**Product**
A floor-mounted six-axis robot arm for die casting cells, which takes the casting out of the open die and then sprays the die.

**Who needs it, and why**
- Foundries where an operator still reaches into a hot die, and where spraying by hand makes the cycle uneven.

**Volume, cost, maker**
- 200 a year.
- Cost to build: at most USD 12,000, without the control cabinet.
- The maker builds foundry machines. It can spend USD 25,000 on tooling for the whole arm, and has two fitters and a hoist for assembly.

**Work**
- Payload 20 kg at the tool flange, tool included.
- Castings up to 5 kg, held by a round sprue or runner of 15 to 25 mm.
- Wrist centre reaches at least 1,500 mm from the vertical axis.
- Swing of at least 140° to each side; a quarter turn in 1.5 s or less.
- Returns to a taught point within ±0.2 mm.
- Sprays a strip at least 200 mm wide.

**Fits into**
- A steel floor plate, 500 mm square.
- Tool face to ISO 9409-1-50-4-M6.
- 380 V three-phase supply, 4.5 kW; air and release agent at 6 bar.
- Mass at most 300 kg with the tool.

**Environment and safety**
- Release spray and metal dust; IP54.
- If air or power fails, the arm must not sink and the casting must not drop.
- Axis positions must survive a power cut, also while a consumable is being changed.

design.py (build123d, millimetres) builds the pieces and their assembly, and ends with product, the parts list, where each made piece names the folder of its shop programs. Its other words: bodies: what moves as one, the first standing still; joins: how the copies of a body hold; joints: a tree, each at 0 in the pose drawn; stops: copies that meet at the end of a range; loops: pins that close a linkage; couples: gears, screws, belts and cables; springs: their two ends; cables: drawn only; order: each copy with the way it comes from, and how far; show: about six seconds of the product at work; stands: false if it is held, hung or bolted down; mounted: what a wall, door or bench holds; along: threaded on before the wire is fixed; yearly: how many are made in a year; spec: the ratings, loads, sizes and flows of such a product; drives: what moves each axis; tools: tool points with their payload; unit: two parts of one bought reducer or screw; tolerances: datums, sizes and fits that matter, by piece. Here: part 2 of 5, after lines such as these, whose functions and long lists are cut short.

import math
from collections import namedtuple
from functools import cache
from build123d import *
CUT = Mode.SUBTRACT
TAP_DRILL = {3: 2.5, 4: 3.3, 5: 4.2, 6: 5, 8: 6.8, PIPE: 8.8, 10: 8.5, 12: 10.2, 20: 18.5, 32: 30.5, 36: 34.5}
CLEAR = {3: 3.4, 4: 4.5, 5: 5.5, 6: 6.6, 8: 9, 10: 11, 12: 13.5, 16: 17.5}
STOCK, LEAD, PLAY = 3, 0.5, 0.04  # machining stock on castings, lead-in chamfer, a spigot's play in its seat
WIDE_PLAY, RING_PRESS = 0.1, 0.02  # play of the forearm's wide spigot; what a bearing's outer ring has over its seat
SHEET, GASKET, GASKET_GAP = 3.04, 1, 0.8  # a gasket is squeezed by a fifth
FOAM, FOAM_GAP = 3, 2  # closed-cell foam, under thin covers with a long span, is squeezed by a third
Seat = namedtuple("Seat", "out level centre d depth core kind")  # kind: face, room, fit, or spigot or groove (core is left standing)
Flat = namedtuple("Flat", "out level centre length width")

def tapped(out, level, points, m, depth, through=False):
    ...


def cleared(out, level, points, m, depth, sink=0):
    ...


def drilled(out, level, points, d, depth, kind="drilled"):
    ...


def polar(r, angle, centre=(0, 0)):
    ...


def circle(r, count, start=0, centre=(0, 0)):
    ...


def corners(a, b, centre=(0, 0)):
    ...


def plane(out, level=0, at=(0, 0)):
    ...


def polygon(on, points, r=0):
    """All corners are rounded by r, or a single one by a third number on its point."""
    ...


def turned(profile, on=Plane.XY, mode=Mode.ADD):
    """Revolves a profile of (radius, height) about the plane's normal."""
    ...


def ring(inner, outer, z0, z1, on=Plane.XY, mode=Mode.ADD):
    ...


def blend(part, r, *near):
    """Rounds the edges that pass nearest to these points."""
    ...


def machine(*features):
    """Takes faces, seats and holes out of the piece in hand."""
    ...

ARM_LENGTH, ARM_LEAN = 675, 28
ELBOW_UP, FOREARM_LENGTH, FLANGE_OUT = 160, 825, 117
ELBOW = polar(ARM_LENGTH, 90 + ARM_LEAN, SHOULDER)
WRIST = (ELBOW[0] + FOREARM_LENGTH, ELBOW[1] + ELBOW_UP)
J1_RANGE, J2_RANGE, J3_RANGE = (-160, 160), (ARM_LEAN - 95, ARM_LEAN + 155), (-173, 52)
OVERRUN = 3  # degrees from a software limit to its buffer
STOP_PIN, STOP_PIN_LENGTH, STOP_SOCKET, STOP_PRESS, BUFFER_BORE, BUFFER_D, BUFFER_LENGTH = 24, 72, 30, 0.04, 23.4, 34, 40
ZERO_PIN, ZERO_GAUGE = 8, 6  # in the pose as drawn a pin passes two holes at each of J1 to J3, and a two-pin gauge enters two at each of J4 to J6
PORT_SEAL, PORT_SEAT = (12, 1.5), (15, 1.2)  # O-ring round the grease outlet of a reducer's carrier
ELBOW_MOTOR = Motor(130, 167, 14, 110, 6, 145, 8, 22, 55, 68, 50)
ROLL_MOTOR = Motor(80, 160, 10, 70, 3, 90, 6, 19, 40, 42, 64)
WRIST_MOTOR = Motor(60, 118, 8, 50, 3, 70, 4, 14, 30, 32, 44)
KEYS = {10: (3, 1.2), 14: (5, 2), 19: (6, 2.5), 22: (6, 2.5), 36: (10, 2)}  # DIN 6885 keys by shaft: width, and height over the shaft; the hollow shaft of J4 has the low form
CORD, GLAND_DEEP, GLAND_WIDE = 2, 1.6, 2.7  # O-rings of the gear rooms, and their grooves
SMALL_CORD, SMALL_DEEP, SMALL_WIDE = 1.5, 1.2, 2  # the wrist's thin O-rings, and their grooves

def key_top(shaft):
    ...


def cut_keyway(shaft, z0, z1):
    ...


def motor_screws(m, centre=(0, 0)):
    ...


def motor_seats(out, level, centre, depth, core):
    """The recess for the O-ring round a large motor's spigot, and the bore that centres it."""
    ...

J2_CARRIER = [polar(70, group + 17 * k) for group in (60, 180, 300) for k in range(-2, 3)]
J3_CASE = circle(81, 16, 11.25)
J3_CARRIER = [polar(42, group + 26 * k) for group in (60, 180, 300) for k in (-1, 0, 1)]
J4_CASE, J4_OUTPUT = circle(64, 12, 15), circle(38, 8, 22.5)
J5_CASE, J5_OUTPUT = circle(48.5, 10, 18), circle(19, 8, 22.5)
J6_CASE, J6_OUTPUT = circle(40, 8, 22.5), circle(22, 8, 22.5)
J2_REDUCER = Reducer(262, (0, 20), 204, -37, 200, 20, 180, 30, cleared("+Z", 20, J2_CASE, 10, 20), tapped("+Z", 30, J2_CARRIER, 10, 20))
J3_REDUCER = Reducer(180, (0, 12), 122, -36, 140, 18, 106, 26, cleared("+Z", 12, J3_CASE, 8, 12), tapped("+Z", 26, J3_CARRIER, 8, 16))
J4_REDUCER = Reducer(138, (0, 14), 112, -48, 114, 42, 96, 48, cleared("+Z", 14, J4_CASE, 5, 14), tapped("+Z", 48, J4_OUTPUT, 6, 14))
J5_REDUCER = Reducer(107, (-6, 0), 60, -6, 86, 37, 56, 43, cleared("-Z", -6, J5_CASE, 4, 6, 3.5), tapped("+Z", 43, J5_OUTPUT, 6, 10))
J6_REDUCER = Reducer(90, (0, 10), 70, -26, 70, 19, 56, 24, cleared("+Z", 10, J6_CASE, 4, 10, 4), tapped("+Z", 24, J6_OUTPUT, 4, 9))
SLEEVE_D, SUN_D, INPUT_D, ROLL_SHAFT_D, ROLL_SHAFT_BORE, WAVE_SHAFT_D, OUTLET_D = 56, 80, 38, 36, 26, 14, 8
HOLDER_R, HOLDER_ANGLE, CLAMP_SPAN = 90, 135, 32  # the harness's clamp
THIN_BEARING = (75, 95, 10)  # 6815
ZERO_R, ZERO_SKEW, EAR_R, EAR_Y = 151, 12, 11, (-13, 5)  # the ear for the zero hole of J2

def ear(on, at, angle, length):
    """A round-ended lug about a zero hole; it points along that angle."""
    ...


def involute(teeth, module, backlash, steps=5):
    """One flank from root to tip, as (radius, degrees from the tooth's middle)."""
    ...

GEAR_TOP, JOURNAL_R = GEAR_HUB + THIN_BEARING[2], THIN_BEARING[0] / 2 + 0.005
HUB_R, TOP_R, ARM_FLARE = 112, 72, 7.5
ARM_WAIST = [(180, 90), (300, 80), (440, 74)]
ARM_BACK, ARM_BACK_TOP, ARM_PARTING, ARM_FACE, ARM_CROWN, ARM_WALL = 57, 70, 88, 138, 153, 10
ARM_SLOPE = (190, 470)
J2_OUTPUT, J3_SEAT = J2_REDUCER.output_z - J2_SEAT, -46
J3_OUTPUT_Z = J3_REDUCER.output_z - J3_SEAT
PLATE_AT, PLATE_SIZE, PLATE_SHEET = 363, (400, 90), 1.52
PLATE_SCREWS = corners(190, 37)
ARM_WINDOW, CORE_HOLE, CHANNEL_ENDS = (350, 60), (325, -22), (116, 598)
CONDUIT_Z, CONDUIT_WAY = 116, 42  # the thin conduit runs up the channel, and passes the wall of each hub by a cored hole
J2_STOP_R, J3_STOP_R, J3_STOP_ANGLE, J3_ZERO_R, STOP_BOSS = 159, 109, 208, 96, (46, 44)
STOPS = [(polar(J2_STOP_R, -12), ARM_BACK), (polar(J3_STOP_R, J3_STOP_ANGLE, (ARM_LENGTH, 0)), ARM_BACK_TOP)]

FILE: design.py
RELIEF = [(430, 62), (475, 6), (600, 6), (640, 58)]  # along the arm, where the room for the elbow's barrel starts across it
RELIEF_FLOOR, DRESS_PADS, DRESS_PAD = 82, [(124, 28), (601, 18)], (58, 2)  # the raised pad beside each hub: middle and length; their width and height
ARM_J2_SEATS = [Seat("-Z", J2_OUTPUT - 4 - STOCK, (0, 0), 220, STOCK, 0, "face"), Seat("-Z", J2_OUTPUT - 4, (0, 0), J2_REDUCER.output, 4, 0, "fit")]
ARM_J3_SEATS = [Seat("-Z", J3_OUTPUT_Z - 4 - STOCK, (ARM_LENGTH, 0), 140, STOCK, 0, "face"), Seat("-Z", J3_OUTPUT_Z - 4, (ARM_LENGTH, 0), J3_REDUCER.output, 4, 0, "fit")]
STOP_SPOTS = [Seat("-Z", z - 2, p, BUFFER_D + 2, 4, 0, "room") for p, z in STOPS]
STOP_SOCKETS = [drilled("-Z", z + 2, [p], STOP_PIN, STOP_SOCKET, "reamed") for p, z in STOPS]
ARM_ZEROS = [drilled("-Z", z, [p], ZERO_PIN, ARM_WALL + 1, "reamed") for p, z in ((polar(ZERO_R, ZERO_SKEW), ARM_BACK), ((ARM_LENGTH - J3_ZERO_R, 0), ARM_BACK_TOP))]
HUB_FLOORS = [((0, 0), J2_OUTPUT, 63), ((ARM_LENGTH, 0), J3_OUTPUT_Z, 90)]
ARM_PORT_SEATS = [drilled("-Z", back, [at], *PORT_SEAT, "spot") for at, back, _ in HUB_FLOORS]
ARM_GREASE = [tapped("+Z", floor, [at], 10, floor - back, True) for at, back, floor in HUB_FLOORS]
ARM_J2_HOLES = cleared("+Z", 95, J2_CARRIER, 10, 95 - J2_OUTPUT, 30)
ARM_J3_HOLES = cleared("+Z", 96, [(ARM_LENGTH + x, y) for x, y in J3_CARRIER], 8, 96 - J3_OUTPUT_Z, 9)
PLATE_THREADS = tapped("+Z", ARM_CROWN, [(PLATE_AT + x, y) for x, y in PLATE_SCREWS], 4, ARM_WALL, True)
PLATE_HOLES = cleared("+Z", PLATE_SHEET, PLATE_SCREWS, 4, PLATE_SHEET)
DRESS_HOLES = tapped("+Z", ARM_CROWN + DRESS_PAD[1], [(x, s * 20) for x in (124, 602) for s in (-1, 1)], 6, 9)
ARM_CLAMPS_AT, ARM_CLAMP_SCREWS = (148, 578), [(0, -10), (0, 10)]  # a clamp under the crown holds the thin conduit at each end of the channel
ARM_CLAMP_HOLES = cleared("+Z", ARM_CROWN, [(x, y) for x in ARM_CLAMPS_AT for _, y in ARM_CLAMP_SCREWS], 6, ARM_WALL)
CLIP_SEATS, CLIP_Z, CLIP_FLAT = [(330, -76.5, 0), (440, -72.5, 10)], 116, (40, 20, 9)  # x and y of the flats for two clips, and the lean of the clips; the flats lie behind the thick conduit
CLIP_THREADS = [tapped("-Y", y, [(x, CLIP_Z)], 6, 12, True) for x, y, _ in CLIP_SEATS]


def arm_outline(z, inset):
    hub, top = HUB_R - inset, TOP_R - inset
    start = polar(hub, 90 - ARM_FLARE)
    with BuildSketch(Plane.XY.offset(z)) as sketch:
        with BuildLine():
            for s in (1, -1):
                Spline((start[0], s * start[1]), *[(x, s * (y - inset)) for x, y in ARM_WAIST], (ARM_LENGTH, s * top), tangents=(polar(1, -s * ARM_FLARE), (1, 0)))
            ThreePointArc(start, (-hub, 0), (start[0], -start[1]))
            ThreePointArc((ARM_LENGTH, top), (ARM_LENGTH + top, 0), (ARM_LENGTH, -top))
        make_face()
    return sketch.sketch


def crown_outline(z, stations):
    return polygon(Plane.XY.offset(z), [*[(x, -y) for x, y in stations], *stations[::-1]])


@cache
def arm_hub_room():
    with BuildPart() as room:
        turned([(0, 63), (54, 63, 20), (98.6, 87.5, 16), (101, ARM_FACE - 2), (104, ARM_FACE + 1), (105, ARM_CROWN + 1), (0, ARM_CROWN + 1)])
    return room.part


@cache
def arm_top_room():
    with BuildPart() as room:
        turned([(0, 90), (59.7, 90, 10), (61.5, ARM_FACE - 2), (64, ARM_FACE + 1), (65, ARM_CROWN + DRESS_PAD[1]), (0, ARM_CROWN + DRESS_PAD[1])], plane("+Z", 0, (ARM_LENGTH, 0)))
    return room.part


def clip_flat(x, y):
    with BuildSketch(Plane.XY.offset(CLIP_Z - 10)) as sketch, Locations((x, y - CLIP_FLAT[1] / 2)):
        RectangleRounded(*CLIP_FLAT)
    return sketch.sketch


@cache
def arm_body():
    with BuildPart() as body:
        loft([arm_outline(z, inset) for z, inset in ((ARM_BACK, 2.8), (ARM_BACK + 2, 0.8), (ARM_PARTING, 0), (ARM_FACE - 3, 1.2), (ARM_FACE - 0.9, 2.2), (ARM_FACE, 4.2))], ruled=True)
        loft([crown_outline(ARM_FACE - 1, [(70, 90), (300, 73), (650, 63)]), crown_outline(ARM_CROWN, [(116, 48), (300, 48), (602, 48)])], ruled=True)
        extrude(polygon(Plane.XZ, [(ARM_SLOPE[0], ARM_BACK), (ARM_SLOPE[1], ARM_BACK_TOP), (800, ARM_BACK_TOP), (800, 40), (ARM_SLOPE[0], 40)]), HUB_R, both=True, mode=CUT)
        loft([polygon(Plane.YZ.offset(x), [(y, 64), (y + 90, 64), (y + 90, RELIEF_FLOOR), (y + 30, RELIEF_FLOOR)]) for x, y in RELIEF], ruled=True, mode=CUT)
        for x, length in DRESS_PADS:
            extrude(polygon(Plane.XY.offset(ARM_CROWN - 4), corners(length / 2, DRESS_PAD[0] / 2, (x, 0)), 3), DRESS_PAD[1] + 4, taper=3)
        turned([(0, ARM_J2_SEATS[0].level), (107, ARM_J2_SEATS[0].level), (108, ARM_BACK + 1), (0, ARM_BACK + 1)])
        turned([(0, ARM_J3_SEATS[0].level), (66, ARM_J3_SEATS[0].level), (67, ARM_BACK_TOP + 1), (0, ARM_BACK_TOP + 1)], plane("+Z", 0, (ARM_LENGTH, 0)))
        add(arm_hub_room(), mode=CUT)
        add(arm_top_room(), mode=CUT)
    return body.part


@cache
def arm_channel():
    def section(x, half, back, ramp):
        back, top, ledge = back + ARM_WALL, ARM_CROWN - ARM_WALL, back + ARM_WALL + RELIEF_FLOOR - ARM_BACK_TOP
        return polygon(Plane.YZ.offset(x), [(-half, back + 8), (-half + 8, back), (ramp, back), (ramp + 20, ledge), (half, ledge), (half, ARM_FACE - ARM_WALL), (44, top), (-44, top), (-half, ARM_FACE - ARM_WALL)])

    with BuildPart() as channel:
        loft([section(CHANNEL_ENDS[0], 85, ARM_BACK, 61), section(ARM_SLOPE[0], 77, ARM_BACK, 53), section(300, 69, 62, 45), section(ARM_SLOPE[1], 62, ARM_BACK_TOP, 13), section(CHANNEL_ENDS[1], 60, ARM_BACK_TOP, 13)], ruled=True)
        with BuildSketch(Plane.XY.offset(ARM_FACE)), Locations((PLATE_AT, 0)):
            RectangleRounded(*ARM_WINDOW, 15)
        extrude(amount=ARM_CROWN - ARM_FACE)
        for x, out in zip(CHANNEL_ENDS, ("-X", "+X")):
            ring(0, CONDUIT_WAY, -4, 26, plane(out, x, (0, CONDUIT_Z)))
        ring(0, 50, ARM_BACK, ARM_PARTING, plane("+Z", 0, CORE_HOLE))
        for at, back in STOPS:  # bosses for the stop pins
            ring(0, STOP_BOSS[0], back, back + STOP_BOSS[1], plane("+Z", 0, at), CUT)
    return channel.part


@cache
def arm_casting():
    with BuildPart() as casting:
        add(arm_body())
        add(arm_channel(), mode=CUT)
    return casting.part


@cache
def make_lower_arm():
    with BuildPart() as arm:
        add(arm_casting())
        machine(*ARM_J2_SEATS, *ARM_J3_SEATS, *STOP_SPOTS, *STOP_SOCKETS, *ARM_ZEROS, *ARM_PORT_SEATS, *ARM_GREASE, ARM_J2_HOLES, ARM_J3_HOLES, PLATE_THREADS, DRESS_HOLES, ARM_CLAMP_HOLES, *CLIP_THREADS)
        for x, y, _ in CLIP_SEATS:
            extrude(clip_flat(x, y), ARM_CROWN - CLIP_Z, mode=CUT)
    return arm.part


@cache
def make_name_plate():
    with BuildPart() as plate:
        with BuildSketch():
            RectangleRounded(*PLATE_SIZE, 2)
        extrude(amount=PLATE_SHEET)
        machine(PLATE_HOLES)
    return plate.part


# ---------------------------------------------------------------- elbow, about the J3 axis
ELBOW_AT = Pos(ELBOW[0], 0, ELBOW[1])
BARREL = (0, ELBOW_UP)
BARREL_R, BARREL_BACK, BARREL_FRONT, J4_SEAT = 78, -26, 103, 62
BELT_CENTRES, LOBE_R, LOBE_FRONT = 70, 66, 10
LOBE = (BELT_CENTRES, ELBOW_UP)
J3_FLANGE_R, J3_FLANGE_BACK, NECK, J3_FLOOR, SQUARE_FRONT, J3_MOTOR_SEAT = 90, -26, 69, -8, 22, 43
BARREL_PADS, PAD_SIZE, PAD_TOP = (-14, 54), (20, 70), 82
STOP_HALF, WEB_R = math.degrees(math.asin(BUFFER_D / 2 / J3_STOP_R)), 120
WEB_ENDS = [90 + ARM_LEAN + J3_STOP_ANGLE + limit + s * (OVERRUN + STOP_HALF) for limit, s in zip(J3_RANGE, (-1, 1))]
WEB = [(0, 0), (*polar(WEB_R, WEB_ENDS[1]), 2), (100, 130), (-18, 130), (-18, 84), (*polar(WEB_R + 4, WEB_ENDS[0] - 4), 4), (*polar(WEB_R, WEB_ENDS[0]), 2)]  # its ends stop J3; the rear one stands a little proud of the hub
J3_ZERO_ANGLE, J3_EAR_Y, J4_ZERO_X, NOSE_STEP = 270 + ARM_LEAN, (-28, -10), 52, (15, 1)  # zero holes
J3_ZERO = polar(J3_ZERO_R, J3_ZERO_ANGLE)
SADDLE = [(44, -23, 48, 14), (62, -23, 58, 14), (78, -23, 76, 18), (92, -23, 92, 32), (106, -23, 99, 52)]  # height, back, front and far side of the blend under the barrel
COVER_SCREWS = [polar(72, a, BARREL) for a in (90, 135, 180, 225, 270)] + [polar(LOBE_R - 6, a, LOBE) for a in (-55, 0, 55)]
J3_SEATS = [Seat("-Y", J3_SEAT - STOCK, (0, 0), 2 * J3_FLANGE_R + 4, STOCK, J3_REDUCER.rear - 6, "room"), Seat("-Y", J3_SEAT, (0, 0), J3_REDUCER.rear, J3_FLOOR - J3_SEAT, J3_REDUCER.rear - 6, "fit")]
ELBOW_J3_HOLES = tapped("-Y", J3_SEAT, J3_CASE, 8, 23)
J3_WITNESS = Seat("-Y", J3_FLOOR, (0, 0), 100, 11, 94, "fit")  # bored with the reducer's seat; the motor's seat is set out from it
ELBOW_ZEROS = [drilled("-Y", J3_EAR_Y[0], [J3_ZERO], ZERO_PIN, J3_EAR_Y[1] - J3_EAR_Y[0] + 1, "reamed"), drilled("+Y", BARREL_R, [(J4_ZERO_X, ELBOW_UP)], ZERO_GAUGE, 8, "reamed")]
BARREL_PLUGS = [tapped("-Y", -BARREL_R, [(x, ELBOW_UP)], 8, depth, True) for x, depth in ((-3, 13), (54, 26))]
J3_MOTOR_FACE = Flat("+Y", J3_MOTOR_SEAT, (0, 0), 140, 134)
J3_MOTOR_SEATS = motor_seats("+Y", J3_MOTOR_SEAT, (0, 0), ELBOW_MOTOR.pilot, 104)
J3_MOTOR_HOLES = tapped("+Y", J3_MOTOR_SEAT, motor_screws(ELBOW_MOTOR), ELBOW_MOTOR.bolt, 16)
J4_SEATS = [Seat("+X", BARREL_FRONT + STOCK, BARREL, 2 * BARREL_R + 4, STOCK, 134, "face"), Seat("+X", BARREL_FRONT, BARREL, 140, BARREL_FRONT - J4_SEAT, J4_REDUCER.rear - 6, "fit"),
            Seat("+X", J4_SEAT, BARREL, J4_REDUCER.rear, 21, J4_REDUCER.rear - 6, "fit")]
ELBOW_J4_HOLES = tapped("+X", J4_SEAT, [(y, ELBOW_UP + z) for y, z in J4_CASE], 5, 13)
COVER_THREADS = tapped("-X", BARREL_BACK, COVER_SCREWS, 5, 12)
J3_GREASE = tapped("-X", -NECK, [(10, 0)], 10, NECK - 50, True)
SHELF = Flat("+Z", ELBOW_UP + 46, (36, 100), 50, 22)  # on the barrel's far side, for the ring that carries the thick conduit's bow
SHELF_THREADS = tapped("+Z", SHELF.level, [(SHELF.centre[0] + s * CLAMP_SPAN / 2, SHELF.centre[1]) for s in (-1, 1)], 6, 10)


def egg(on, barrel, lobe):
    """The outline round the J4 pulley and the motor's, from the barrel's axis."""
    a = math.degrees(math.acos((barrel - lobe) / BELT_CENTRES))
    with BuildSketch(on) as sketch:
        with BuildLine():
            ThreePointArc(polar(barrel, a), (-barrel, 0), polar(barrel, -a))
            ThreePointArc(polar(lobe, a, (BELT_CENTRES, 0)), (BELT_CENTRES + lobe, 0), polar(lobe, -a, (BELT_CENTRES, 0)))
            for s in (a, -a):
                Line(polar(barrel, s), polar(lobe, s, (BELT_CENTRES, 0)))
        make_face()
    return sketch.sketch


@cache
def elbow_body():
    with BuildPart() as body:
        ring(0, 2 * BARREL_R, LOBE_FRONT - 1, BARREL_FRONT + STOCK, plane("+X", 0, BARREL))
        extrude(egg(plane("+X", BARREL_BACK - STOCK, BARREL), BARREL_R, LOBE_R), LOBE_FRONT - BARREL_BACK + STOCK, dir=(1, 0, 0))
        loft([polygon(Plane.XY.offset(z), [(x0, J3_SEAT + 2), (x1, J3_SEAT + 2), (x1, y), (x0, y)], 14) for z, x0, x1, y in SADDLE])
        blend(body, 4, (30, 25, ELBOW_UP - 74))
        band, high = BARREL_FRONT - NOSE_STEP[0], BARREL_R + NOSE_STEP[1]
        turned([(0, band - 2), (BARREL_R - 1, band - 2), (high, band), (high, BARREL_FRONT + STOCK), (0, BARREL_FRONT + STOCK)], plane("+X", 0, BARREL))
        for x in BARREL_PADS:
            with BuildSketch(Plane.XY.offset(ELBOW_UP + 62)), Locations((x, 0)):
                RectangleRounded(*PAD_SIZE, 4)
            extrude(amount=PAD_TOP - 62)
        (x, y), z = SHELF.centre, SHELF.level
        extrude(polygon(Plane.YZ.offset(LOBE_FRONT - 1), [(60, z - 26), (y + SHELF.width / 2, z - 16, 3), (y + SHELF.width / 2, z, 3), (60, z)]), x + SHELF.length / 2 - LOBE_FRONT + 1, dir=(1, 0, 0))
        turned([(0, J3_SEAT - STOCK), (J3_FLANGE_R, J3_SEAT - STOCK), (J3_FLANGE_R, J3_FLANGE_BACK, 2), (NECK, J3_FLANGE_BACK, 6), (NECK, SQUARE_FRONT), (64, SQUARE_FRONT + 8), (0, SQUARE_FRONT + 8)], plane("+Y"))
        with BuildSketch(plane("+Y", SQUARE_FRONT)):
            Rectangle(ELBOW_MOTOR.size, ELBOW_MOTOR.size)
            chamfer(vertices(), 8)
        extrude(amount=J3_MOTOR_SEAT + STOCK - SQUARE_FRONT)
        extrude(polygon(Plane.XZ.offset(-J3_SEAT), WEB), J3_FLANGE_BACK - J3_SEAT, dir=(0, 1, 0))
        extrude(ear(Plane.XZ.offset(-J3_EAR_Y[1]), J3_ZERO, J3_ZERO_ANGLE, 26), J3_EAR_Y[1] - J3_EAR_Y[0], dir=(0, -1, 0))
    return body.part


@cache
def elbow_rooms():
    r3, r4 = J3_REDUCER.rear / 2 - STOCK, J4_REDUCER.rear / 2 - STOCK
    with BuildPart() as rooms:
        turned([(0, J3_SEAT - STOCK), (r3, J3_SEAT - STOCK), (r3, J3_FLOOR + 1), (47, J3_FLOOR + 1), (47, J3_FLOOR + 10), (52, J3_FLOOR + 10), (52, J3_MOTOR_SEAT + STOCK), (0, J3_MOTOR_SEAT + STOCK)], plane("+Y"))
        turned([(0, 0), (66, 0), (66, J4_SEAT - 20, 8), (r4, J4_SEAT - 20), (r4, J4_SEAT + STOCK), (67, J4_SEAT + STOCK), (67, BARREL_FRONT + STOCK), (0, BARREL_FRONT + STOCK)], plane("+X", 0, BARREL))
        extrude(egg(plane("+X", BARREL_BACK - STOCK, BARREL), 66, LOBE_R - 12), LOBE_FRONT - 8 - BARREL_BACK + STOCK, dir=(1, 0, 0))
    return rooms.part


@cache
def elbow_casting():
    with BuildPart() as casting:
        add(elbow_body())
        add(elbow_rooms(), mode=CUT)
    return casting.part


@cache
def make_elbow_housing():
    with BuildPart() as housing:
        add(elbow_casting())
        extrude(egg(plane("+X", BARREL_BACK, BARREL), BARREL_R + 1, LOBE_R + 1), STOCK, dir=(-1, 0, 0), mode=CUT)
        machine(*J3_SEATS, ELBOW_J3_HOLES, *BARREL_PLUGS, J3_MOTOR_FACE, *J3_MOTOR_SEATS, J3_MOTOR_HOLES, *J4_SEATS, ELBOW_J4_HOLES, COVER_THREADS, J3_GREASE, J3_WITNESS, *ELBOW_ZEROS, SHELF_THREADS)
    return housing.part


# Rear cover, z forward from its outer face
COVER_THICK, BELT_TRAVEL, MOTOR_SHEET = 12, 3, 6.35  # each belt's motor slides so far each way
REAR_COVER_AT = ELBOW_AT * plane("+X", BARREL_BACK - GASKET_GAP - COVER_THICK, BARREL).location
REAR_COVER_HOLES = cleared("-Z", 0, [(y, z - ELBOW_UP) for y, z in COVER_SCREWS], 5, COVER_THICK)
PULLEY_WINDOW, PLATE_SEAL = Seat("-Z", 0, (BELT_CENTRES, 0), 68, COVER_THICK + 0.5, 0, "room"), 78
PLATE_GLAND = Seat("-Z", 0, (BELT_CENTRES, 0), PLATE_SEAL + 2 * CORD, GLAND_DEEP, PULLEY_WINDOW.d, "room")
ROLL_PLATE, ROLL_PLATE_SLOTS = (88, 88, 52, 112), corners(16, 49)  # its square, and the ears across it
ROLL_PLATE_THREADS = tapped("-Z", 0, [(BELT_CENTRES + x, y) for x, y in ROLL_PLATE_SLOTS], 5, 8)
ROLL_PLATE_HOLES = drilled("-Z", -MOTOR_SHEET, ROLL_PLATE_SLOTS, CLEAR[5], MOTOR_SHEET)
J4_MOTOR_HOLES = tapped("-Z", -MOTOR_SHEET, motor_screws(ROLL_MOTOR), ROLL_MOTOR.bolt, MOTOR_SHEET, True)
# The junction box parts the arm's eight cables, unbroken: four go on through the cable tube, four down to the J3 and J4 motors. Its floor shuts them off from the J4 belt's window
JUNCTION_AT, JUNCTION_SIZE, JUNCTION_DEEP, JUNCTION_WALL = (-8, 0), (56, 92, 4), 46, 5
JUNCTION_POCKET, BELT_WINDOW = (46, 82, 14), (46, 64, 9)
JUNCTION_SCREWS, JUNCTION_LID_SCREWS = corners(8, 37, JUNCTION_AT), corners(23, 41, JUNCTION_AT)
JUNCTION_THREADS = tapped("-Z", 0, JUNCTION_SCREWS, 4, 8.5)
JUNCTION_HOLES = cleared("-Z", -JUNCTION_WALL, JUNCTION_SCREWS, 4, JUNCTION_WALL)
TUBE_WAY = drilled("+Z", 0, [(0, 0)], 23.5, JUNCTION_WALL)  # round the cable tube, which turns with J4
JUNCTION_LID_THREADS = tapped("-Z", -JUNCTION_DEEP, JUNCTION_LID_SCREWS, 4, 10)
LEAD_PORT = tapped("-Y", -JUNCTION_SIZE[1] / 2, [(JUNCTION_AT[0], -23.5)], 32, 8, True)
JUNCTION_LID, LID_BOSS = 5, (48, 13)  # the lid's thickness; its boss across, and its top
JUNCTION_LID_HOLES = cleared("-Z", -JUNCTION_LID, JUNCTION_LID_SCREWS, 4, JUNCTION_LID)
CONDUIT_PORT = tapped("-Z", -LID_BOSS[1], [JUNCTION_AT], 32, LID_BOSS[1], True)


def junction_outline(z, size):
    with BuildSketch(Plane.XY.offset(z)) as sketch, Locations(JUNCTION_AT):
        RectangleRounded(*size)
    return sketch.sketch


@cache
def make_rear_cover():
    with BuildPart() as cover:
        extrude(egg(Plane.XY, BARREL_R, LOBE_R), COVER_THICK, dir=(0, 0, 1))
        extrude(junction_outline(0, BELT_WINDOW), COVER_THICK, mode=CUT)
        machine(PULLEY_WINDOW, PLATE_GLAND, REAR_COVER_HOLES, ROLL_PLATE_THREADS, JUNCTION_THREADS)
    return cover.part


@cache
def make_cover_gasket():
    with BuildPart() as gasket:
        extrude(egg(Plane.XY, BARREL_R, LOBE_R), GASKET, dir=(0, 0, 1))
        extrude(egg(Plane.XY, BARREL_R - 13, LOBE_R - 13), GASKET, dir=(0, 0, 1), mode=CUT)
        machine(REAR_COVER_HOLES)
    return gasket.part


@cache
def make_roll_plate():
    with BuildPart() as plate:
        with BuildSketch():
            Rectangle(*ROLL_PLATE[:2])
            Rectangle(*ROLL_PLATE[2:])
            fillet(vertices(), 4)
            Circle(ROLL_MOTOR.spigot / 2 + 0.15, mode=CUT)
            with Locations(*ROLL_PLATE_SLOTS):
                SlotCenterToCenter(2 * BELT_TRAVEL, ROLL_PLATE_HOLES.d, mode=CUT)
        extrude(amount=-MOTOR_SHEET)
        machine(J4_MOTOR_HOLES)
    return plate.part


@cache
def make_junction_box():
    with BuildPart() as box:
        extrude(junction_outline(0, JUNCTION_SIZE), -JUNCTION_DEEP)
        extrude(junction_outline(-JUNCTION_WALL, JUNCTION_POCKET), -JUNCTION_DEEP, mode=CUT)
        machine(JUNCTION_HOLES, TUBE_WAY, JUNCTION_LID_THREADS, LEAD_PORT)
    return box.part


@cache
def make_junction_lid():
    with BuildPart() as lid:
        extrude(junction_outline(0, JUNCTION_SIZE), -JUNCTION_LID)
        ring(0, LID_BOSS[0], 0, LID_BOSS[1], plane("-Z", 0, JUNCTION_AT))
        machine(JUNCTION_LID_HOLES, CONDUIT_PORT)
    return lid.part


@cache
def make_junction_gasket():
    with BuildPart() as gasket:
        extrude(junction_outline(0, JUNCTION_SIZE), GASKET)
        extrude(junction_outline(0, BELT_WINDOW), GASKET, mode=CUT)
        machine(cleared("+Z", GASKET, JUNCTION_SCREWS, 4, GASKET))
    return gasket.part

@cache
def make_junction_lid_gasket():
    with BuildPart() as gasket:
        extrude(junction_outline(0, JUNCTION_SIZE), GASKET)
        extrude(junction_outline(0, JUNCTION_POCKET), GASKET, mode=CUT)
        machine(cleared("+Z", GASKET, JUNCTION_LID_SCREWS, 4, GASKET))
    return gasket.part


# ---------------------------------------------------------------- forearm
DRUM_BACK, DRUM_LENGTH, DRUM_D, DRUM_FLOOR, DRUM_BORE = BARREL_FRONT + 3, 51, 154, 16, 112
FOREARM_SCREWS = circle(67, 8)
CABLE_TUBE_D, CABLE_TUBE_BORE, CABLE_TUBE_LENGTH, CABLE_TUBE_SEAT, CABLE_TUBE_PRESS = 22, 17, 172, 21, 0.04
DRUM_SEATS = [Seat("-Z", 0, (0, 0), J4_REDUCER.output, 4, 0, "fit"), Seat("+Z", DRUM_LENGTH, (0, 0), DRUM_BORE, DRUM_LENGTH - DRUM_FLOOR, 0, "fit"),
              Seat("+Z", DRUM_FLOOR, (0, 0), CABLE_TUBE_SEAT, DRUM_FLOOR, 0, "fit")]
DRUM_HOLES = cleared("+Z", DRUM_FLOOR, J4_OUTPUT, 6, DRUM_FLOOR - 4)
DRUM_THREADS = tapped("+Z", DRUM_LENGTH, FOREARM_SCREWS, 6, 15)
DRUM_ZERO = drilled("+X", DRUM_D / 2, [(0, 14)], ZERO_GAUGE, 8, "reamed")
CABLE_TUBE_MOUTH, CABLE_TUBE_SHOULDER = 1, CABLE_TUBE_LENGTH - DRUM_FLOOR + DRUM_SEATS[0].depth  # pressed into the drum up to its shoulder
CABLE_TUBE_PROFILE = [(CABLE_TUBE_SEAT / 2 - LEAD, CABLE_TUBE_LENGTH), ((CABLE_TUBE_SEAT + CABLE_TUBE_PRESS) / 2, CABLE_TUBE_LENGTH - LEAD), ((CABLE_TUBE_SEAT + CABLE_TUBE_PRESS) / 2, CABLE_TUBE_SHOULDER),
                      (CABLE_TUBE_D / 2, CABLE_TUBE_SHOULDER)]


@cache
def make_roll_drum():
    r = DRUM_D / 2
    with BuildPart() as drum:
        turned([(0, 0), (r - LEAD, 0), (r, LEAD), (r, DRUM_LENGTH - LEAD), (r - LEAD, DRUM_LENGTH), (0, DRUM_LENGTH)])
        machine(*DRUM_SEATS, DRUM_HOLES, DRUM_THREADS, DRUM_ZERO)
    return drum.part


@cache
def make_cable_tube():
    with BuildPart() as tube:
        turned([(CABLE_TUBE_BORE / 2, 0), (CABLE_TUBE_BORE / 2, CABLE_TUBE_LENGTH), *CABLE_TUBE_PROFILE, (CABLE_TUBE_D / 2, 0)])
        chamfer(edges().filter_by(GeomType.CIRCLE).group_by(SortBy.RADIUS)[0], CABLE_TUBE_MOUTH)
    return tube.part


@cache
def make_roll_seal():
    with BuildPart() as seal:
        turned([(66, -6), (70, -6), (70, 0), (DRUM_D / 2 - 0.5, 0), (DRUM_D / 2 - 0.5, DRUM_BACK - BARREL_FRONT), (74, DRUM_BACK - BARREL_FRONT), (66, 0)])
    return seal.part


TUBE_START, HOUSING_JOINT = DRUM_BACK + DRUM_LENGTH, -253
TUBE_LENGTH = FOREARM_LENGTH + HOUSING_JOINT - TUBE_START
TUBE_AT = ELBOW_AT * Pos(TUBE_START, 0, ELBOW_UP)
TUBE_FLANGE, TUBE_END_R, TUBE_SPIGOT, TUBE_SPIGOT_LENGTH = 12, 46, 60, 6
TUBE_WAIST = [(21, 54), (30, 47.5), (50, 43), (100, 41), (200, 41), (300, 42.5), (TUBE_LENGTH + TUBE_SPIGOT_LENGTH + STOCK, TUBE_END_R)]
TUBE_PADS, TUBE_PAD, TUBE_PAD_TOP = (100, 320), (20, 56), 47
GUIDE_AT, GUIDE_LEAN, GUIDE_FOOT = (355, -48), 12, 30  # the thick conduit's ring stands on a lug on the far side, and points it under the wrist housing; its screws stand beside it
GUIDE_FACE = Flat("+Y", 50, (GUIDE_AT[0] + 5, -32), 58, 70)
HOUSING_SCREW_R = 37.5
HOUSING_SCREWS = [polar(HOUSING_SCREW_R, a) for a in (0, 36, 144, 180, 216, 324)]
TUBE_BACK = [Seat("-X", -4 - STOCK, (0, 0), DRUM_BORE + 12, STOCK, 76, "face"), Seat("-X", -4, (0, 0), DRUM_D + 6, 4, DRUM_BORE - WIDE_PLAY, "spigot")]
TUBE_FRONT = [Seat("+X", TUBE_WAIST[-1][0], (0, 0), 98, STOCK, 48, "face"), Seat("+X", TUBE_LENGTH + TUBE_SPIGOT_LENGTH, (0, 0), 98, TUBE_SPIGOT_LENGTH, TUBE_SPIGOT - PLAY, "spigot")]
TUBE_HOLES = cleared("+X", TUBE_FLANGE, FOREARM_SCREWS, 6, TUBE_FLANGE)
TUBE_HEAD_FACE = 2 * 60.5  # the ring that the screws bear on starts at this diameter
TUBE_THREADS = tapped("+X", TUBE_LENGTH, HOUSING_SCREWS, 6, 15)
TUBE_DOWEL = drilled("+X", TUBE_LENGTH, [(0, HOUSING_SCREW_R)], 6, 7, "reamed")
TUBE_CLAMP_HOLES = tapped("+Y", GUIDE_FACE.level, [polar(s * CLAMP_SPAN / 2, -GUIDE_LEAN, polar(GUIDE_FOOT, 90 - GUIDE_LEAN, GUIDE_AT)) for s in (-1, 1)], 6, 10)


@cache
def tube_body():
    back, end = -4 - STOCK, TUBE_WAIST[-1][0]
    with BuildPart() as body:
        with BuildSketch():
            with BuildLine():
                Polyline(TUBE_WAIST[-1], (end, 0), (back, 0), (back, DRUM_BORE / 2 + STOCK), (-STOCK, DRUM_BORE / 2 + STOCK + 1), (-STOCK, DRUM_D / 2), (TUBE_FLANGE + 2, DRUM_D / 2), (TUBE_FLANGE + 2, 57), (19, 56), TUBE_WAIST[0])
                Spline(*TUBE_WAIST)
            make_face()
        revolve(axis=Axis.X)
        for x in TUBE_PADS:
            loft([polygon(Plane.XY.offset(z), corners(TUBE_PAD[0] / 2 + more, TUBE_PAD[1] / 2 + more, (x, 0)), 4) for z, more in ((20, 0.7), (TUBE_PAD_TOP, 0))])
        lug = [(GUIDE_FACE.centre[0] + s * (GUIDE_FACE.length / 2 - 1), y) for s, y in ((-1, 33), (1, 33), (1, GUIDE_FACE.level + STOCK), (-1, GUIDE_FACE.level + STOCK))]
        for high in (GUIDE_AT[1] - 15, 2):
            extrude(polygon(Plane.XY, lug, 3), abs(high), dir=(0, 0, high), taper=1.5)
    return body.part


@cache
def tube_room():
    with BuildPart() as room:
        turned([(0, -4 - STOCK), (44, -4 - STOCK), (44, 14), (37, 36), (34, 90), (34, 230), (35, 330), (36, TUBE_LENGTH - 46), (25, TUBE_LENGTH - 22), (25, TUBE_WAIST[-1][0]), (0, TUBE_WAIST[-1][0])], plane("+X"))
    return room.part


@cache
def make_forearm_tube():
    with BuildPart() as tube:
        add(tube_body())
        add(tube_room(), mode=CUT)
        ring(TUBE_HEAD_FACE, DRUM_D + 2, TUBE_FLANGE, TUBE_FLANGE + 4, plane("+X"), CUT)
        machine(*TUBE_BACK, *TUBE_FRONT, TUBE_HOLES, TUBE_THREADS, TUBE_DOWEL, GUIDE_FACE, TUBE_CLAMP_HOLES)
    return tube.part


# Wrist housing, about the wrist centre
WRIST_AT = Pos(WRIST[0], 0, WRIST[1])
CHEEK_R, CHEEK_BACK, CHEEK_IN, CHEEK_OUT = 70, -181, 62, 74
BRIDGE_FRONT, BRIDGE_HALF, BRIDGE_WALL, SCREW_FACE = -94, 51, 7, -236
J5_MOTOR_X, J6_MOTOR_X, MOTOR_WINDOW, FRONT_WINDOW = -135, -197.5, (68, 64), (88, 56)
HAND_WINDOW, HAND_WINDOWS = (52, 76, 20), [(1, -202), (-1, -130)]  # behind each motor, to reach its plugs
SIDE_SCREWS = [*[polar(65, a) for a in (-60, 0, 60)], *[polar(65, a, (CHEEK_BACK, 0)) for a in (120, 180, 240)], *[(x, z) for x in (-32, CHEEK_BACK + 32, CHEEK_BACK / 2) for z in (-65, 65)]]
PLATE_SLOTS = corners(9, 40.5)
WINDOW_SCREWS = corners(49, 34) + corners(16.5, 34)
CHEEK_FACES = [Flat(out, s * CHEEK_OUT, (CHEEK_BACK / 2, 0), 2 * CHEEK_R - CHEEK_BACK + 4, 2 * CHEEK_R + 4) for out, s in (("-Y", -1), ("+Y", 1))]
CHEEK_THREADS = [tapped(f.out, f.level, SIDE_SCREWS, 4, CHEEK_OUT - CHEEK_IN - 3) for f in CHEEK_FACES]
MOTOR_PLATE_THREADS = [tapped(f.out, f.level, [(x + a, b) for a, b in PLATE_SLOTS], 4, 9) for f, x in zip(CHEEK_FACES, (J5_MOTOR_X, J6_MOTOR_X))]
J5_RECESS = Seat("-Y", -CHEEK_OUT, (0, 0), J5_REDUCER.front + 2 * SMALL_WIDE, SMALL_DEEP, 80, "room")  # for the O-ring round the reducer's case
J5_BORE = Seat("-Y", SMALL_DEEP - CHEEK_OUT, (0, 0), J5_REDUCER.front, CHEEK_OUT - CHEEK_IN, 80, "fit")
HOUSING_J5_HOLES = tapped("-Y", -CHEEK_OUT, J5_CASE, 4, CHEEK_OUT - CHEEK_IN, True)
# The crossed roller bearing alone locates J5. The ball bearing opposite has clearance C3, and its outer ring floats in a plain bore, which is bored in line with the reducer's
SUPPORT_PLAY = 0.04
# It lies in a boss under the side cover, behind a lip seal that stands on the bore's shoulder and keeps the spray out
SUPPORT_BOSS, SUPPORT_OUT, SUPPORT_SEAL, SUPPORT_SHOULDER = 106, 80, (80, THIN_BEARING[1], 5), CHEEK_IN + 2
SUPPORT_IN = SUPPORT_OUT - THIN_BEARING[2]
SUPPORT_SEAT = Seat("+Y", SUPPORT_OUT, (0, 0), THIN_BEARING[1] + SUPPORT_PLAY, SUPPORT_OUT - SUPPORT_SHOULDER, 80, "fit")
SUPPORT_MOUTH = Seat("+Y", SUPPORT_SHOULDER, (0, 0), 88, SUPPORT_SHOULDER - CHEEK_IN + 1, 80, "room")
OVER_BOSS, ROUND_BOSS = 180, 260  # the far cheek is faced in circles of these sizes, and in a flat behind them
FAR_FACES = [Seat("+Y", SUPPORT_OUT + STOCK, (0, 0), OVER_BOSS, STOCK, 80, "face"), Seat("+Y", SUPPORT_OUT, (0, 0), ROUND_BOSS, SUPPORT_OUT - CHEEK_OUT, SUPPORT_BOSS, "spigot"),
             CHEEK_FACES[1]._replace(centre=(CHEEK_BACK, 0), length=2 * CHEEK_R + 8)]
HOUSING_BACK_SEATS = [Seat("-X", HOUSING_JOINT - STOCK, (0, 0), 98, STOCK, 54, "face"), Seat("-X", HOUSING_JOINT, (0, 0), TUBE_SPIGOT + 2 * GLAND_WIDE, GLAND_DEEP, 54, "room"),
                      Seat("-X", HOUSING_JOINT + GLAND_DEEP, (0, 0), TUBE_SPIGOT, 20 - GLAND_DEEP, 54, "fit")]
HOUSING_ZERO = drilled("-Z", -CHEEK_R, [(0, (CHEEK_IN + CHEEK_OUT) / 2)], ZERO_GAUGE, 8, "reamed")
HOUSING_HOLES = cleared("+X", SCREW_FACE, HOUSING_SCREWS, 6, SCREW_FACE - HOUSING_JOINT)
HOUSING_DOWEL = drilled("-X", HOUSING_JOINT, TUBE_DOWEL.points, 6.1, 7, "reamed")
SCREW_FACE_D = 87
WINDOW_THREADS = tapped("+X", BRIDGE_FRONT, WINDOW_SCREWS, 4, BRIDGE_WALL, True)


def stadium(on, r):
    with BuildSketch(on) as sketch, Locations((CHEEK_BACK / 2, 0)):
        SlotCenterToCenter(-CHEEK_BACK, 2 * r)
    return sketch.sketch


@cache
def housing_body():
    waist = [(CHEEK_IN + 1, CHEEK_R - 3), (46, BRIDGE_HALF, 34)]
    with BuildPart() as body:
        top = [*waist, *[(-y, *rest) for y, *rest in waist[::-1]]]
        extrude(polygon(Plane.YZ.offset(BRIDGE_FRONT), [*top, *[(y, -z, *r) for y, z, *r in top[::-1]]]), 170, dir=(-1, 0, 0))
        extrude(stadium(Plane.XZ, CHEEK_R - 1), CHEEK_OUT, both=True, mode=Mode.INTERSECT)
        for s in (-1, 1):
            extrude(stadium(Plane.XZ.offset(s * CHEEK_IN), CHEEK_R), CHEEK_OUT + STOCK - CHEEK_IN, dir=(0, -s, 0))
        for x, y, z in ((HOUSING_JOINT - STOCK, TUBE_END_R, TUBE_END_R), (HOUSING_JOINT + 2, TUBE_END_R + 0.2, TUBE_END_R + 0.1), (-218, 60, BRIDGE_HALF - 0.5)):
            with BuildSketch(Plane.YZ.offset(x)):
                Ellipse(y, z)
        loft(ruled=True)
        ring(0, SUPPORT_BOSS + 2 * STOCK, CHEEK_OUT, SUPPORT_OUT + STOCK, plane("+Y"))
        blend(body.part, 3, (SUPPORT_BOSS / 2 + STOCK, CHEEK_OUT + STOCK, 0))
        ring(0, 80, -CHEEK_OUT - STOCK, SUPPORT_OUT + STOCK, plane("+Y"), CUT)
    return body.part


@cache
def housing_room():
    with BuildPart() as room:
        with BuildSketch(Plane.YZ.offset(BRIDGE_FRONT - BRIDGE_WALL)):
            RectangleRounded(2 * CHEEK_IN - 1, 2 * (BRIDGE_HALF - BRIDGE_WALL), 8)
        extrude(amount=SCREW_FACE + 2 - BRIDGE_FRONT + BRIDGE_WALL)
        extrude(stadium(Plane.XZ, CHEEK_R - 8), CHEEK_OUT, both=True, mode=Mode.INTERSECT)
        for s, x, size in ((1, J5_MOTOR_X, (*MOTOR_WINDOW, 4)), (-1, J6_MOTOR_X, (*MOTOR_WINDOW, 4)), *[(*at, HAND_WINDOW) for at in HAND_WINDOWS]):
            with BuildSketch(Plane.XZ.offset(s * (CHEEK_IN - 4))), Locations((x, 0)):
                RectangleRounded(*size)
            extrude(amount=CHEEK_OUT + STOCK - CHEEK_IN + 4, dir=(0, -s, 0))
        with BuildSketch(Plane.YZ.offset(BRIDGE_FRONT)):
            RectangleRounded(*FRONT_WINDOW, 5)
        extrude(amount=-BRIDGE_WALL - 1)
        ring(0, 54, HOUSING_JOINT - STOCK, SCREW_FACE + 4, plane("+X"))
    return room.part


@cache
def housing_casting():
    with BuildPart() as casting:
        add(housing_body())
        add(housing_room(), mode=CUT)
    return casting.part


@cache
def make_wrist_housing():
    with BuildPart() as housing:
        add(housing_casting())
        machine(CHEEK_FACES[0], *FAR_FACES, *CHEEK_THREADS, *MOTOR_PLATE_THREADS, J5_RECESS, J5_BORE, HOUSING_J5_HOLES, SUPPORT_SEAT, SUPPORT_MOUTH)
        machine(*HOUSING_BACK_SEATS, HOUSING_HOLES, HOUSING_DOWEL, WINDOW_THREADS, HOUSING_ZERO)
        ring(0, SCREW_FACE_D, SCREW_FACE, SCREW_FACE + 8, plane("+X"), CUT)
    return housing.part


SIDE_COVER_HEIGHT, SIDE_COVER_WALL, SIDE_COVER_RIM, SIDE_COVER_BLEND, SIDE_COVER_STOCK = 25, 4, 9, 9, 2
CENTRED_SCREWS = [(x - CHEEK_BACK / 2, z) for x, z in SIDE_SCREWS]
SIDE_COVER_FACE = Flat("-Z", 0, (0, 0), 2 * CHEEK_R - CHEEK_BACK + 4, 2 * CHEEK_R + 4)
SIDE_COVER_HOLES = cleared("+Z", SIDE_COVER_HEIGHT, CENTRED_SCREWS, 4, SIDE_COVER_HEIGHT, 16)
SIDE_COVER_SKIN = [(-SIDE_COVER_STOCK, CHEEK_R), (5, CHEEK_R - 0.2), (SIDE_COVER_HEIGHT, 59.6)]
SIDE_COVER_ROOM = [(-SIDE_COVER_STOCK, CHEEK_R - SIDE_COVER_RIM), (5, CHEEK_R - SIDE_COVER_RIM - 1), (SIDE_COVER_HEIGHT - SIDE_COVER_WALL, 54.2)]


def dome(levels, corner=0):
    with BuildPart() as part:
        loft([stadium(Plane.XY.offset(z).shift_origin((-CHEEK_BACK / 2, 0, z)), r) for z, r in levels], ruled=True)
        if corner:
            fillet(edges().group_by(Axis.Z)[-1], corner)
    return part.part


def side_cover_body():
    return dome(SIDE_COVER_SKIN, SIDE_COVER_BLEND)


def side_cover_room():
    return dome(SIDE_COVER_ROOM, SIDE_COVER_BLEND - SIDE_COVER_WALL)


@cache
def side_cover_casting():
    with BuildPart() as casting:
        add(side_cover_body())
        add(side_cover_room(), mode=CUT)
    return casting.part


@cache
def make_side_cover():
    with BuildPart() as cover:
        add(side_cover_casting())
        machine(SIDE_COVER_FACE, SIDE_COVER_HOLES)
    return cover.part


@cache
def make_side_gasket():
    with BuildPart() as gasket:
        with BuildSketch():
            SlotCenterToCenter(-CHEEK_BACK, 2 * CHEEK_R)
            SlotCenterToCenter(-CHEEK_BACK, 2 * (CHEEK_R - SIDE_COVER_RIM), mode=CUT)
        extrude(amount=GASKET)
        machine(cleared("+Z", GASKET, CENTRED_SCREWS, 4, GASKET))
    return gasket.part


WINDOW_COVER = (108, 78, 5)
WINDOW_COVER_HOLES = cleared("+Z", SHEET, WINDOW_SCREWS, 4, SHEET)
MOTOR_SUNK, EAR_THICK, PLATE_BLOCK, PLATE_EARS = 11, 5, (60, 60, 8), (36, 92, 4)  # the plate holds its motor so far inside the cheek
MOTOR_PLATE_BORE = Seat("-Z", -MOTOR_SUNK, (0, 0), WRIST_MOTOR.spigot, MOTOR_SUNK + EAR_THICK + 0.5, 0, "fit")
MOTOR_PLATE_HOLES = tapped("-Z", -MOTOR_SUNK, motor_screws(WRIST_MOTOR), WRIST_MOTOR.bolt, 10)
MOTOR_PLATE_SLOTS = drilled("+Z", EAR_THICK, PLATE_SLOTS, CLEAR[4], EAR_THICK)


@cache
def make_window_cover():
    with BuildPart() as cover:
        with BuildSketch():
            RectangleRounded(*WINDOW_COVER)
        extrude(amount=SHEET)
        machine(WINDOW_COVER_HOLES)
    return cover.part


@cache
def make_window_gasket():
    with BuildPart() as gasket:
        with BuildSketch():
            RectangleRounded(*WINDOW_COVER)
            RectangleRounded(*FRONT_WINDOW, 5, mode=CUT)
        extrude(amount=FOAM)
        machine(WINDOW_COVER_HOLES)
    return gasket.part


def plate_outline():
    with BuildSketch() as sketch:
        RectangleRounded(*PLATE_BLOCK)
        RectangleRounded(*PLATE_EARS)
        fillet([v for v in vertices() if abs(abs(v.X) - PLATE_EARS[0] / 2) + abs(abs(v.Y) - PLATE_BLOCK[1] / 2) < 0.01], 3.5)
        with Locations(*PLATE_SLOTS):  # slots to tension the belt
            SlotCenterToCenter(2 * BELT_TRAVEL, MOTOR_PLATE_SLOTS.d, mode=CUT)
    return sketch.sketch


@cache
def make_motor_plate():
    with BuildPart() as plate:
        with BuildSketch():
            RectangleRounded(*PLATE_BLOCK)
        extrude(amount=-MOTOR_SUNK)
        extrude(plate_outline(), EAR_THICK)
        machine(MOTOR_PLATE_BORE, MOTOR_PLATE_HOLES)
    return plate.part


# Timing belts and keyed stock pulleys, HTD 5M. One pulley of each pair has no flanges, so that the belt slides on
BELT_PITCH, BELT_BACK = 5, 1.7
Pulley = namedtuple("Pulley", "teeth bore belt flanged")
WRIST_PULLEY, PLAIN_PULLEY = Pulley(24, WRIST_MOTOR.shaft, 9, True), Pulley(24, WAVE_SHAFT_D, 9, False)
ROLL_PULLEY, ROLL_MOTOR_PULLEY = Pulley(36, ROLL_SHAFT_D, 15, True), Pulley(36, ROLL_MOTOR.shaft, 15, False)
WRIST_BELT_Y, ROLL_BELT_X = 81, -22


def pulley_r(p):
    return p.teeth * BELT_PITCH / math.pi / 2 - 0.57


def pulley_set(p):
    """Its set screw stands on the key."""
    return tapped("+X", pulley_r(p), [(0, p.belt / 2 + 1.5)], 4, pulley_r(p) - key_top(p.bore), True)


@cache
def make_pulley(p):
    r, width = pulley_r(p), p.belt + 3
    with BuildPart() as pulley:
        with BuildSketch():
            Circle(r)
            with PolarLocations(r - 0.55, p.teeth):
                Circle(1.6, mode=CUT)
        extrude(amount=width)
        for z in (0, width - 1) * p.flanged:
            ring(0, 2 * r + 5, z, z + 1)
        ring(0, p.bore + 0.02, 0, width, mode=CUT)
        cut_keyway(p.bore, 0, width)
        machine(pulley_set(p))
    return pulley.part


@cache
def make_belt(p, centres):
    r = pulley_r(p)
    with BuildPart() as belt:
        with BuildSketch(Plane.XY.offset(1.5)):
            with Locations((centres / 2, 0)):
                SlotCenterToCenter(centres, 2 * (r + BELT_BACK))
                SlotCenterToCenter(centres, 2 * r, mode=CUT)
            with Locations(*[(x, s * (r - 0.4)) for x in range(15, int(centres) - 14, BELT_PITCH) for s in (-1, 1)]):
                Circle(1.5)
        extrude(amount=p.belt)
    return belt.part


# ---------------------------------------------------------------- wrist body, about the wrist centre
BODY_R, BODY_HALF, NOSE_R, NOSE = 60, 60, 50, 76
J5_OUTPUT_Y, BODY_FLOOR = J5_REDUCER.output_z - CHEEK_OUT, -25
TRUNNION_SPIGOT, TRUNNION_SCREWS = 54, circle(32, 6, 30)
BODY_CORE = 20  # the cored hole in the floor
BODY_NEAR = [Seat("-Y", -BODY_HALF - STOCK, (0, 0), 2 * BODY_R + 4, STOCK, 82, "face"), Seat("-Y", -BODY_HALF, (0, 0), 89, BODY_HALF + J5_OUTPUT_Y - 3, BODY_CORE, "room"),
             Seat("-Y", J5_OUTPUT_Y - 3, (0, 0), J5_REDUCER.output - PLAY / 2, 3, BODY_CORE, "fit")]
BODY_WITNESS = Seat("-Y", J5_OUTPUT_Y, (0, 0), 24, BODY_FLOOR + STOCK - J5_OUTPUT_Y + 0.5, BODY_CORE, "fit")  # bored with the reducer's seat; the trunnion's seat is set out from it
OUTPUT_SEAL, TRUNNION_SEAL, NOSE_SEAL = 48, 51, 60  # bores of the O-rings at the bevel room's three joints
OUTPUT_GROOVE = Seat("-Y", J5_OUTPUT_Y, (0, 0), OUTPUT_SEAL + 2 * SMALL_WIDE - 0.2, SMALL_DEEP, OUTPUT_SEAL - 0.4, "groove")
BODY_FAR = [Seat("+Y", BODY_HALF + STOCK, (0, 0), 2 * BODY_R + 4, STOCK, 44, "face"), Seat("+Y", BODY_HALF, (0, 0), TRUNNION_SPIGOT, 11, 44, "fit")]
BEVEL_ROOM = drilled("+Y", BODY_HALF, [(0, 0)], 50, BODY_HALF - BODY_FLOOR, "spot")
BODY_J5_HOLES = cleared("+Y", BODY_FLOOR, J5_OUTPUT, 6, BODY_FLOOR - J5_OUTPUT_Y)
TRUNNION_THREADS = tapped("+Y", BODY_HALF, TRUNNION_SCREWS, 4, 10)
NOSE_SEATS = [Seat("+X", NOSE + STOCK, (0, 0), 2 * NOSE_R + 4, STOCK, 64, "face"), Seat("+X", NOSE, (0, 0), J6_REDUCER.rear, 1 - J6_REDUCER.rear_z, 38, "fit"),
              Seat("+X", NOSE + J6_REDUCER.rear_z - 1, (0, 0), NOSE_SEAL + 2 * CORD, GLAND_DEEP - 1, 38, "room")]
BODY_J6_HOLES = tapped("+X", NOSE, J6_CASE, 4, 12)
BODY_ZEROS = [drilled("-Z", -r, [at], ZERO_GAUGE, 8, "reamed") for r, at in ((BODY_R, (0, 48)), (NOSE_R, (NOSE - 10, 0)))]
BODY_GREASE = [tapped(out, -BODY_R, [at], 8, 10) for out, at in (("-X", (-8, 0)), ("-Z", (0, 20)))]  # in and out, for the bevel pair
BODY_GALLERIES = [drilled(h.out, h.level, h.points, TAP_DRILL[8], BODY_R - BEVEL_ROOM.d / 2 + 1) for h in BODY_GREASE]


@cache
def wrist_blank():
    side = BODY_HALF + STOCK
    with BuildPart() as blank:
        ring(0, 2 * BODY_R, -side, side, plane("+Y"))
        turned([(0, 0), (NOSE_R + 5, 0), (NOSE_R, NOSE - 10), (NOSE_R - 1, NOSE + STOCK), (0, NOSE + STOCK)], plane("+X"))
        fillet(edges().filter_by(GeomType.BSPLINE), 5)
    return blank.part


@cache
def wrist_room():
    side, near = BODY_HALF + STOCK, J5_OUTPUT_Y - 3 - STOCK
    with BuildPart() as room:
        turned([(0, -side), (41, -side), (41, near), (BODY_CORE / 2, near), (BODY_CORE / 2, BODY_FLOOR + STOCK), (22, BODY_FLOOR + STOCK), (22, side), (0, side)], plane("+Y"))
        turned([(0, 0), (18, 0), (19, NOSE - 24), (32, NOSE - 24), (32, NOSE + STOCK), (0, NOSE + STOCK)], plane("+X"))
    return room.part


@cache
def make_wrist_body():
    with BuildPart() as body:
        add(wrist_blank())
        add(wrist_room(), mode=CUT)
        machine(*BODY_NEAR, BODY_WITNESS, OUTPUT_GROOVE, *BODY_FAR, BEVEL_ROOM, BODY_J5_HOLES, TRUNNION_THREADS, *NOSE_SEATS, BODY_J6_HOLES, *BODY_ZEROS, *BODY_GREASE, *BODY_GALLERIES)
    return body.part


# Trunnion, cross shaft and bevel pair, z from the wrist centre along J5
SHAFT_BEARING = (15, 32, 9)  # 6002
TRUNNION_IN, TRUNNION_OUT, TRUNNION_BORE, TRUNNION_SPIGOT_R = 32, SUPPORT_OUT, 24, (TRUNNION_SPIGOT - PLAY / 2) / 2
LIP_SEAL = (19, 27, 6)  # behind the inner bearing; it keeps the gears' grease from the belt
FLANGE_LAND_R, FLANGE_LAND = SUPPORT_SEAL[0] / 2, (BODY_HALF + 3, SUPPORT_IN)  # the cheek's seal runs on the flange's rim, which has 30 HRC as sold, is plunge-ground, and has a lead-in for it
TRUNNION_PROFILE = [(20.5, TRUNNION_IN), (21, TRUNNION_IN + 0.5), (21, 50), (TRUNNION_SPIGOT / 2 - 0.5, 50), (TRUNNION_SPIGOT_R, 50.5), (TRUNNION_SPIGOT_R, BODY_HALF), (FLANGE_LAND_R - 1, BODY_HALF),
                    *[(FLANGE_LAND_R, z) for z in FLANGE_LAND], (JOURNAL_R, SUPPORT_IN), (JOURNAL_R, TRUNNION_OUT - 0.5), (THIN_BEARING[0] / 2 - 0.5, TRUNNION_OUT)]
TRUNNION_GROOVE = (TRUNNION_SPIGOT - 2 * SMALL_DEEP, 53, 53 + SMALL_WIDE)  # its floor across, its start and its end
TRUNNION_HOLES = cleared("+Z", TRUNNION_OUT, TRUNNION_SCREWS, 4, TRUNNION_OUT - BODY_HALF, 6)
BEVEL_MODULE, BEVEL_TEETH, BEVEL_BORE, BEVEL_HUB, BEVEL_BACK, BEVEL_FACE = 1.5, 20, 10, 24, 30, 7
BEVEL_SET = tapped("+X", BEVEL_HUB / 2, [(0, BEVEL_BACK - 6)], 4, BEVEL_HUB / 2 - key_top(BEVEL_BORE), True)
BEVEL_SHIM = (SHAFT_BEARING[0] + 0.1, 20, TRUNNION_IN - BEVEL_BACK)  # sets the mesh, and leads the gear's thrust into the inner bearing
INPUT_SHIM = (BEVEL_BORE + 0.1, 16, BEVEL_SHIM[2])  # the same for the other gear, on the shoulder of the J6 reducer's shaft
WAVE_WASHER = (27, SHAFT_BEARING[1] - 0.5, 1)  # the outer bearing's outer ring slides in its seat, and this presses it
TRUNNION_SEATS = [Seat("-Z", TRUNNION_IN, (0, 0), SHAFT_BEARING[1] - RING_PRESS, SHAFT_BEARING[2], 0, "fit"), Seat("+Z", TRUNNION_OUT, (0, 0), SHAFT_BEARING[1] + RING_PRESS, SHAFT_BEARING[2] + WAVE_WASHER[2], 0, "fit")]
LIP_SEAT = Seat("-Z", TRUNNION_IN + SHAFT_BEARING[2], (0, 0), LIP_SEAL[1], LIP_SEAL[2] + 3, 0, "fit")
SHAFT_IN, SHAFT_OUT = 12, WRIST_BELT_Y + 12
LAND = (LIP_SEAT.level + 2, TRUNNION_OUT - SHAFT_BEARING[2])  # the seal's lip runs on the collar between the bearings, which is hardened and ground, and has a lead-in for it
GEAR_SEAT_R, PULLEY_SEAT_R, SHAFT_JOURNAL_R = BEVEL_BORE / 2, PLAIN_PULLEY.bore / 2, SHAFT_BEARING[0] / 2 + 0.005
CROSS_SHAFT_PROFILE = [(GEAR_SEAT_R - LEAD, SHAFT_IN), (GEAR_SEAT_R, SHAFT_IN + LEAD), (GEAR_SEAT_R, BEVEL_BACK + LEAD), (7, BEVEL_BACK + LEAD), (SHAFT_JOURNAL_R, BEVEL_BACK + 2 * LEAD), (SHAFT_JOURNAL_R, LIP_SEAT.level),
                       (8.75, LIP_SEAT.level), (LIP_SEAL[0] / 2, LAND[0]), (LIP_SEAL[0] / 2, LAND[1]), (SHAFT_JOURNAL_R, LAND[1]), (SHAFT_JOURNAL_R, WRIST_BELT_Y - LEAD), (PULLEY_SEAT_R, WRIST_BELT_Y),
                       (PULLEY_SEAT_R, SHAFT_OUT - LEAD), (PULLEY_SEAT_R - LEAD, SHAFT_OUT)]
CROSS_KEYS = [(BEVEL_BORE, 21, 14), (PLAIN_PULLEY.bore, WRIST_BELT_Y + 6, 10)]  # shaft, middle and length of each key


@cache
def make_trunnion():
    with BuildPart() as trunnion:
        turned([(TRUNNION_BORE / 2, TRUNNION_IN), *TRUNNION_PROFILE, (TRUNNION_BORE / 2, TRUNNION_OUT)])
        ring(TRUNNION_GROOVE[0], TRUNNION_SPIGOT, *TRUNNION_GROOVE[1:], mode=CUT)
        machine(*TRUNNION_SEATS, LIP_SEAT, TRUNNION_HOLES)
    return trunnion.part


def key_seat(shaft, middle, length):
    """The floor of a square key's seat."""
    with BuildSketch(plane("+X", key_top(shaft) - KEYS[shaft][0], (0, middle))) as sketch:
        SlotOverall(length, KEYS[shaft][0], rotation=90)
    return sketch.sketch


@cache
def make_key(shaft, middle, length):
    with BuildPart() as key:
        extrude(key_seat(shaft, middle, length), KEYS[shaft][0])
    return key.part


@cache
def make_cross_shaft():
    with BuildPart() as shaft:
        turned([(0, SHAFT_IN), *CROSS_SHAFT_PROFILE, (0, SHAFT_OUT)])
        for key in CROSS_KEYS:
            extrude(key_seat(*key), key[0] / 2, mode=CUT)
    return shaft.part


@cache
def make_mitre_gear():
    """A stock straight mitre gear; the apex of its pitch cone is the origin."""
    pitch, slant = BEVEL_MODULE * BEVEL_TEETH / 2, math.sqrt(0.5)
    toe = 1 - BEVEL_FACE * slant / pitch
    flank = involute(BEVEL_TEETH / slant, BEVEL_MODULE, 0.15, 4)
    flank = [(flank[0][0] - 0.4, flank[0][1]), *flank]
    on_back_cone = [(r * slant, math.radians(s * t) * r, 2 * pitch - r * slant) for s, side in ((-1, flank), (1, flank[::-1])) for r, t in side]
    root_r, root_z = flank[1][0] * slant, 2 * pitch - flank[1][0] * slant
    with BuildPart() as tooth:
        loft([Face(Wire.make_polygon([Vector(p) * k for p in on_back_cone])) for k in (1, toe)], ruled=True)
    with BuildPart() as gear:
        turned([(BEVEL_BORE / 2 + 0.01, root_z * toe), (root_r * toe, root_z * toe), (root_r, root_z), (BEVEL_HUB / 2, root_z + 2), (BEVEL_HUB / 2, BEVEL_BACK), (BEVEL_BORE / 2 + 0.01, BEVEL_BACK)])
        with PolarLocations(0, BEVEL_TEETH):
            add(tooth.part)
        cut_keyway(BEVEL_BORE, 0, BEVEL_BACK)
        machine(BEVEL_SET)
    return gear.part


# Tool flange to ISO 9409-1-50-4-M6, z from its face
FLANGE_D, FLANGE_PILOT, FLANGE_BORE = 63, 31.5, 16
FLANGE_BACK = NOSE + J6_REDUCER.output_z - FLANGE_OUT - 3
TOOL_SCREWS, TOOL_DOWEL = circle(25, 4, 45), [(0, 25)]
FLANGE_SEATS = [Seat("-Z", FLANGE_BACK, (0, 0), J6_REDUCER.output, 3, 0, "fit"), Seat("+Z", 0, (0, 0), FLANGE_PILOT, 6, 0, "fit")]
FLANGE_HOLES = cleared("+Z", 0, J6_OUTPUT, 4, -FLANGE_BACK - 3, 8)
FLANGE_THREADS = tapped("+Z", 0, TOOL_SCREWS, 6, 11)
FLANGE_DOWEL = drilled("+Z", 0, TOOL_DOWEL, 6, 7, "reamed")
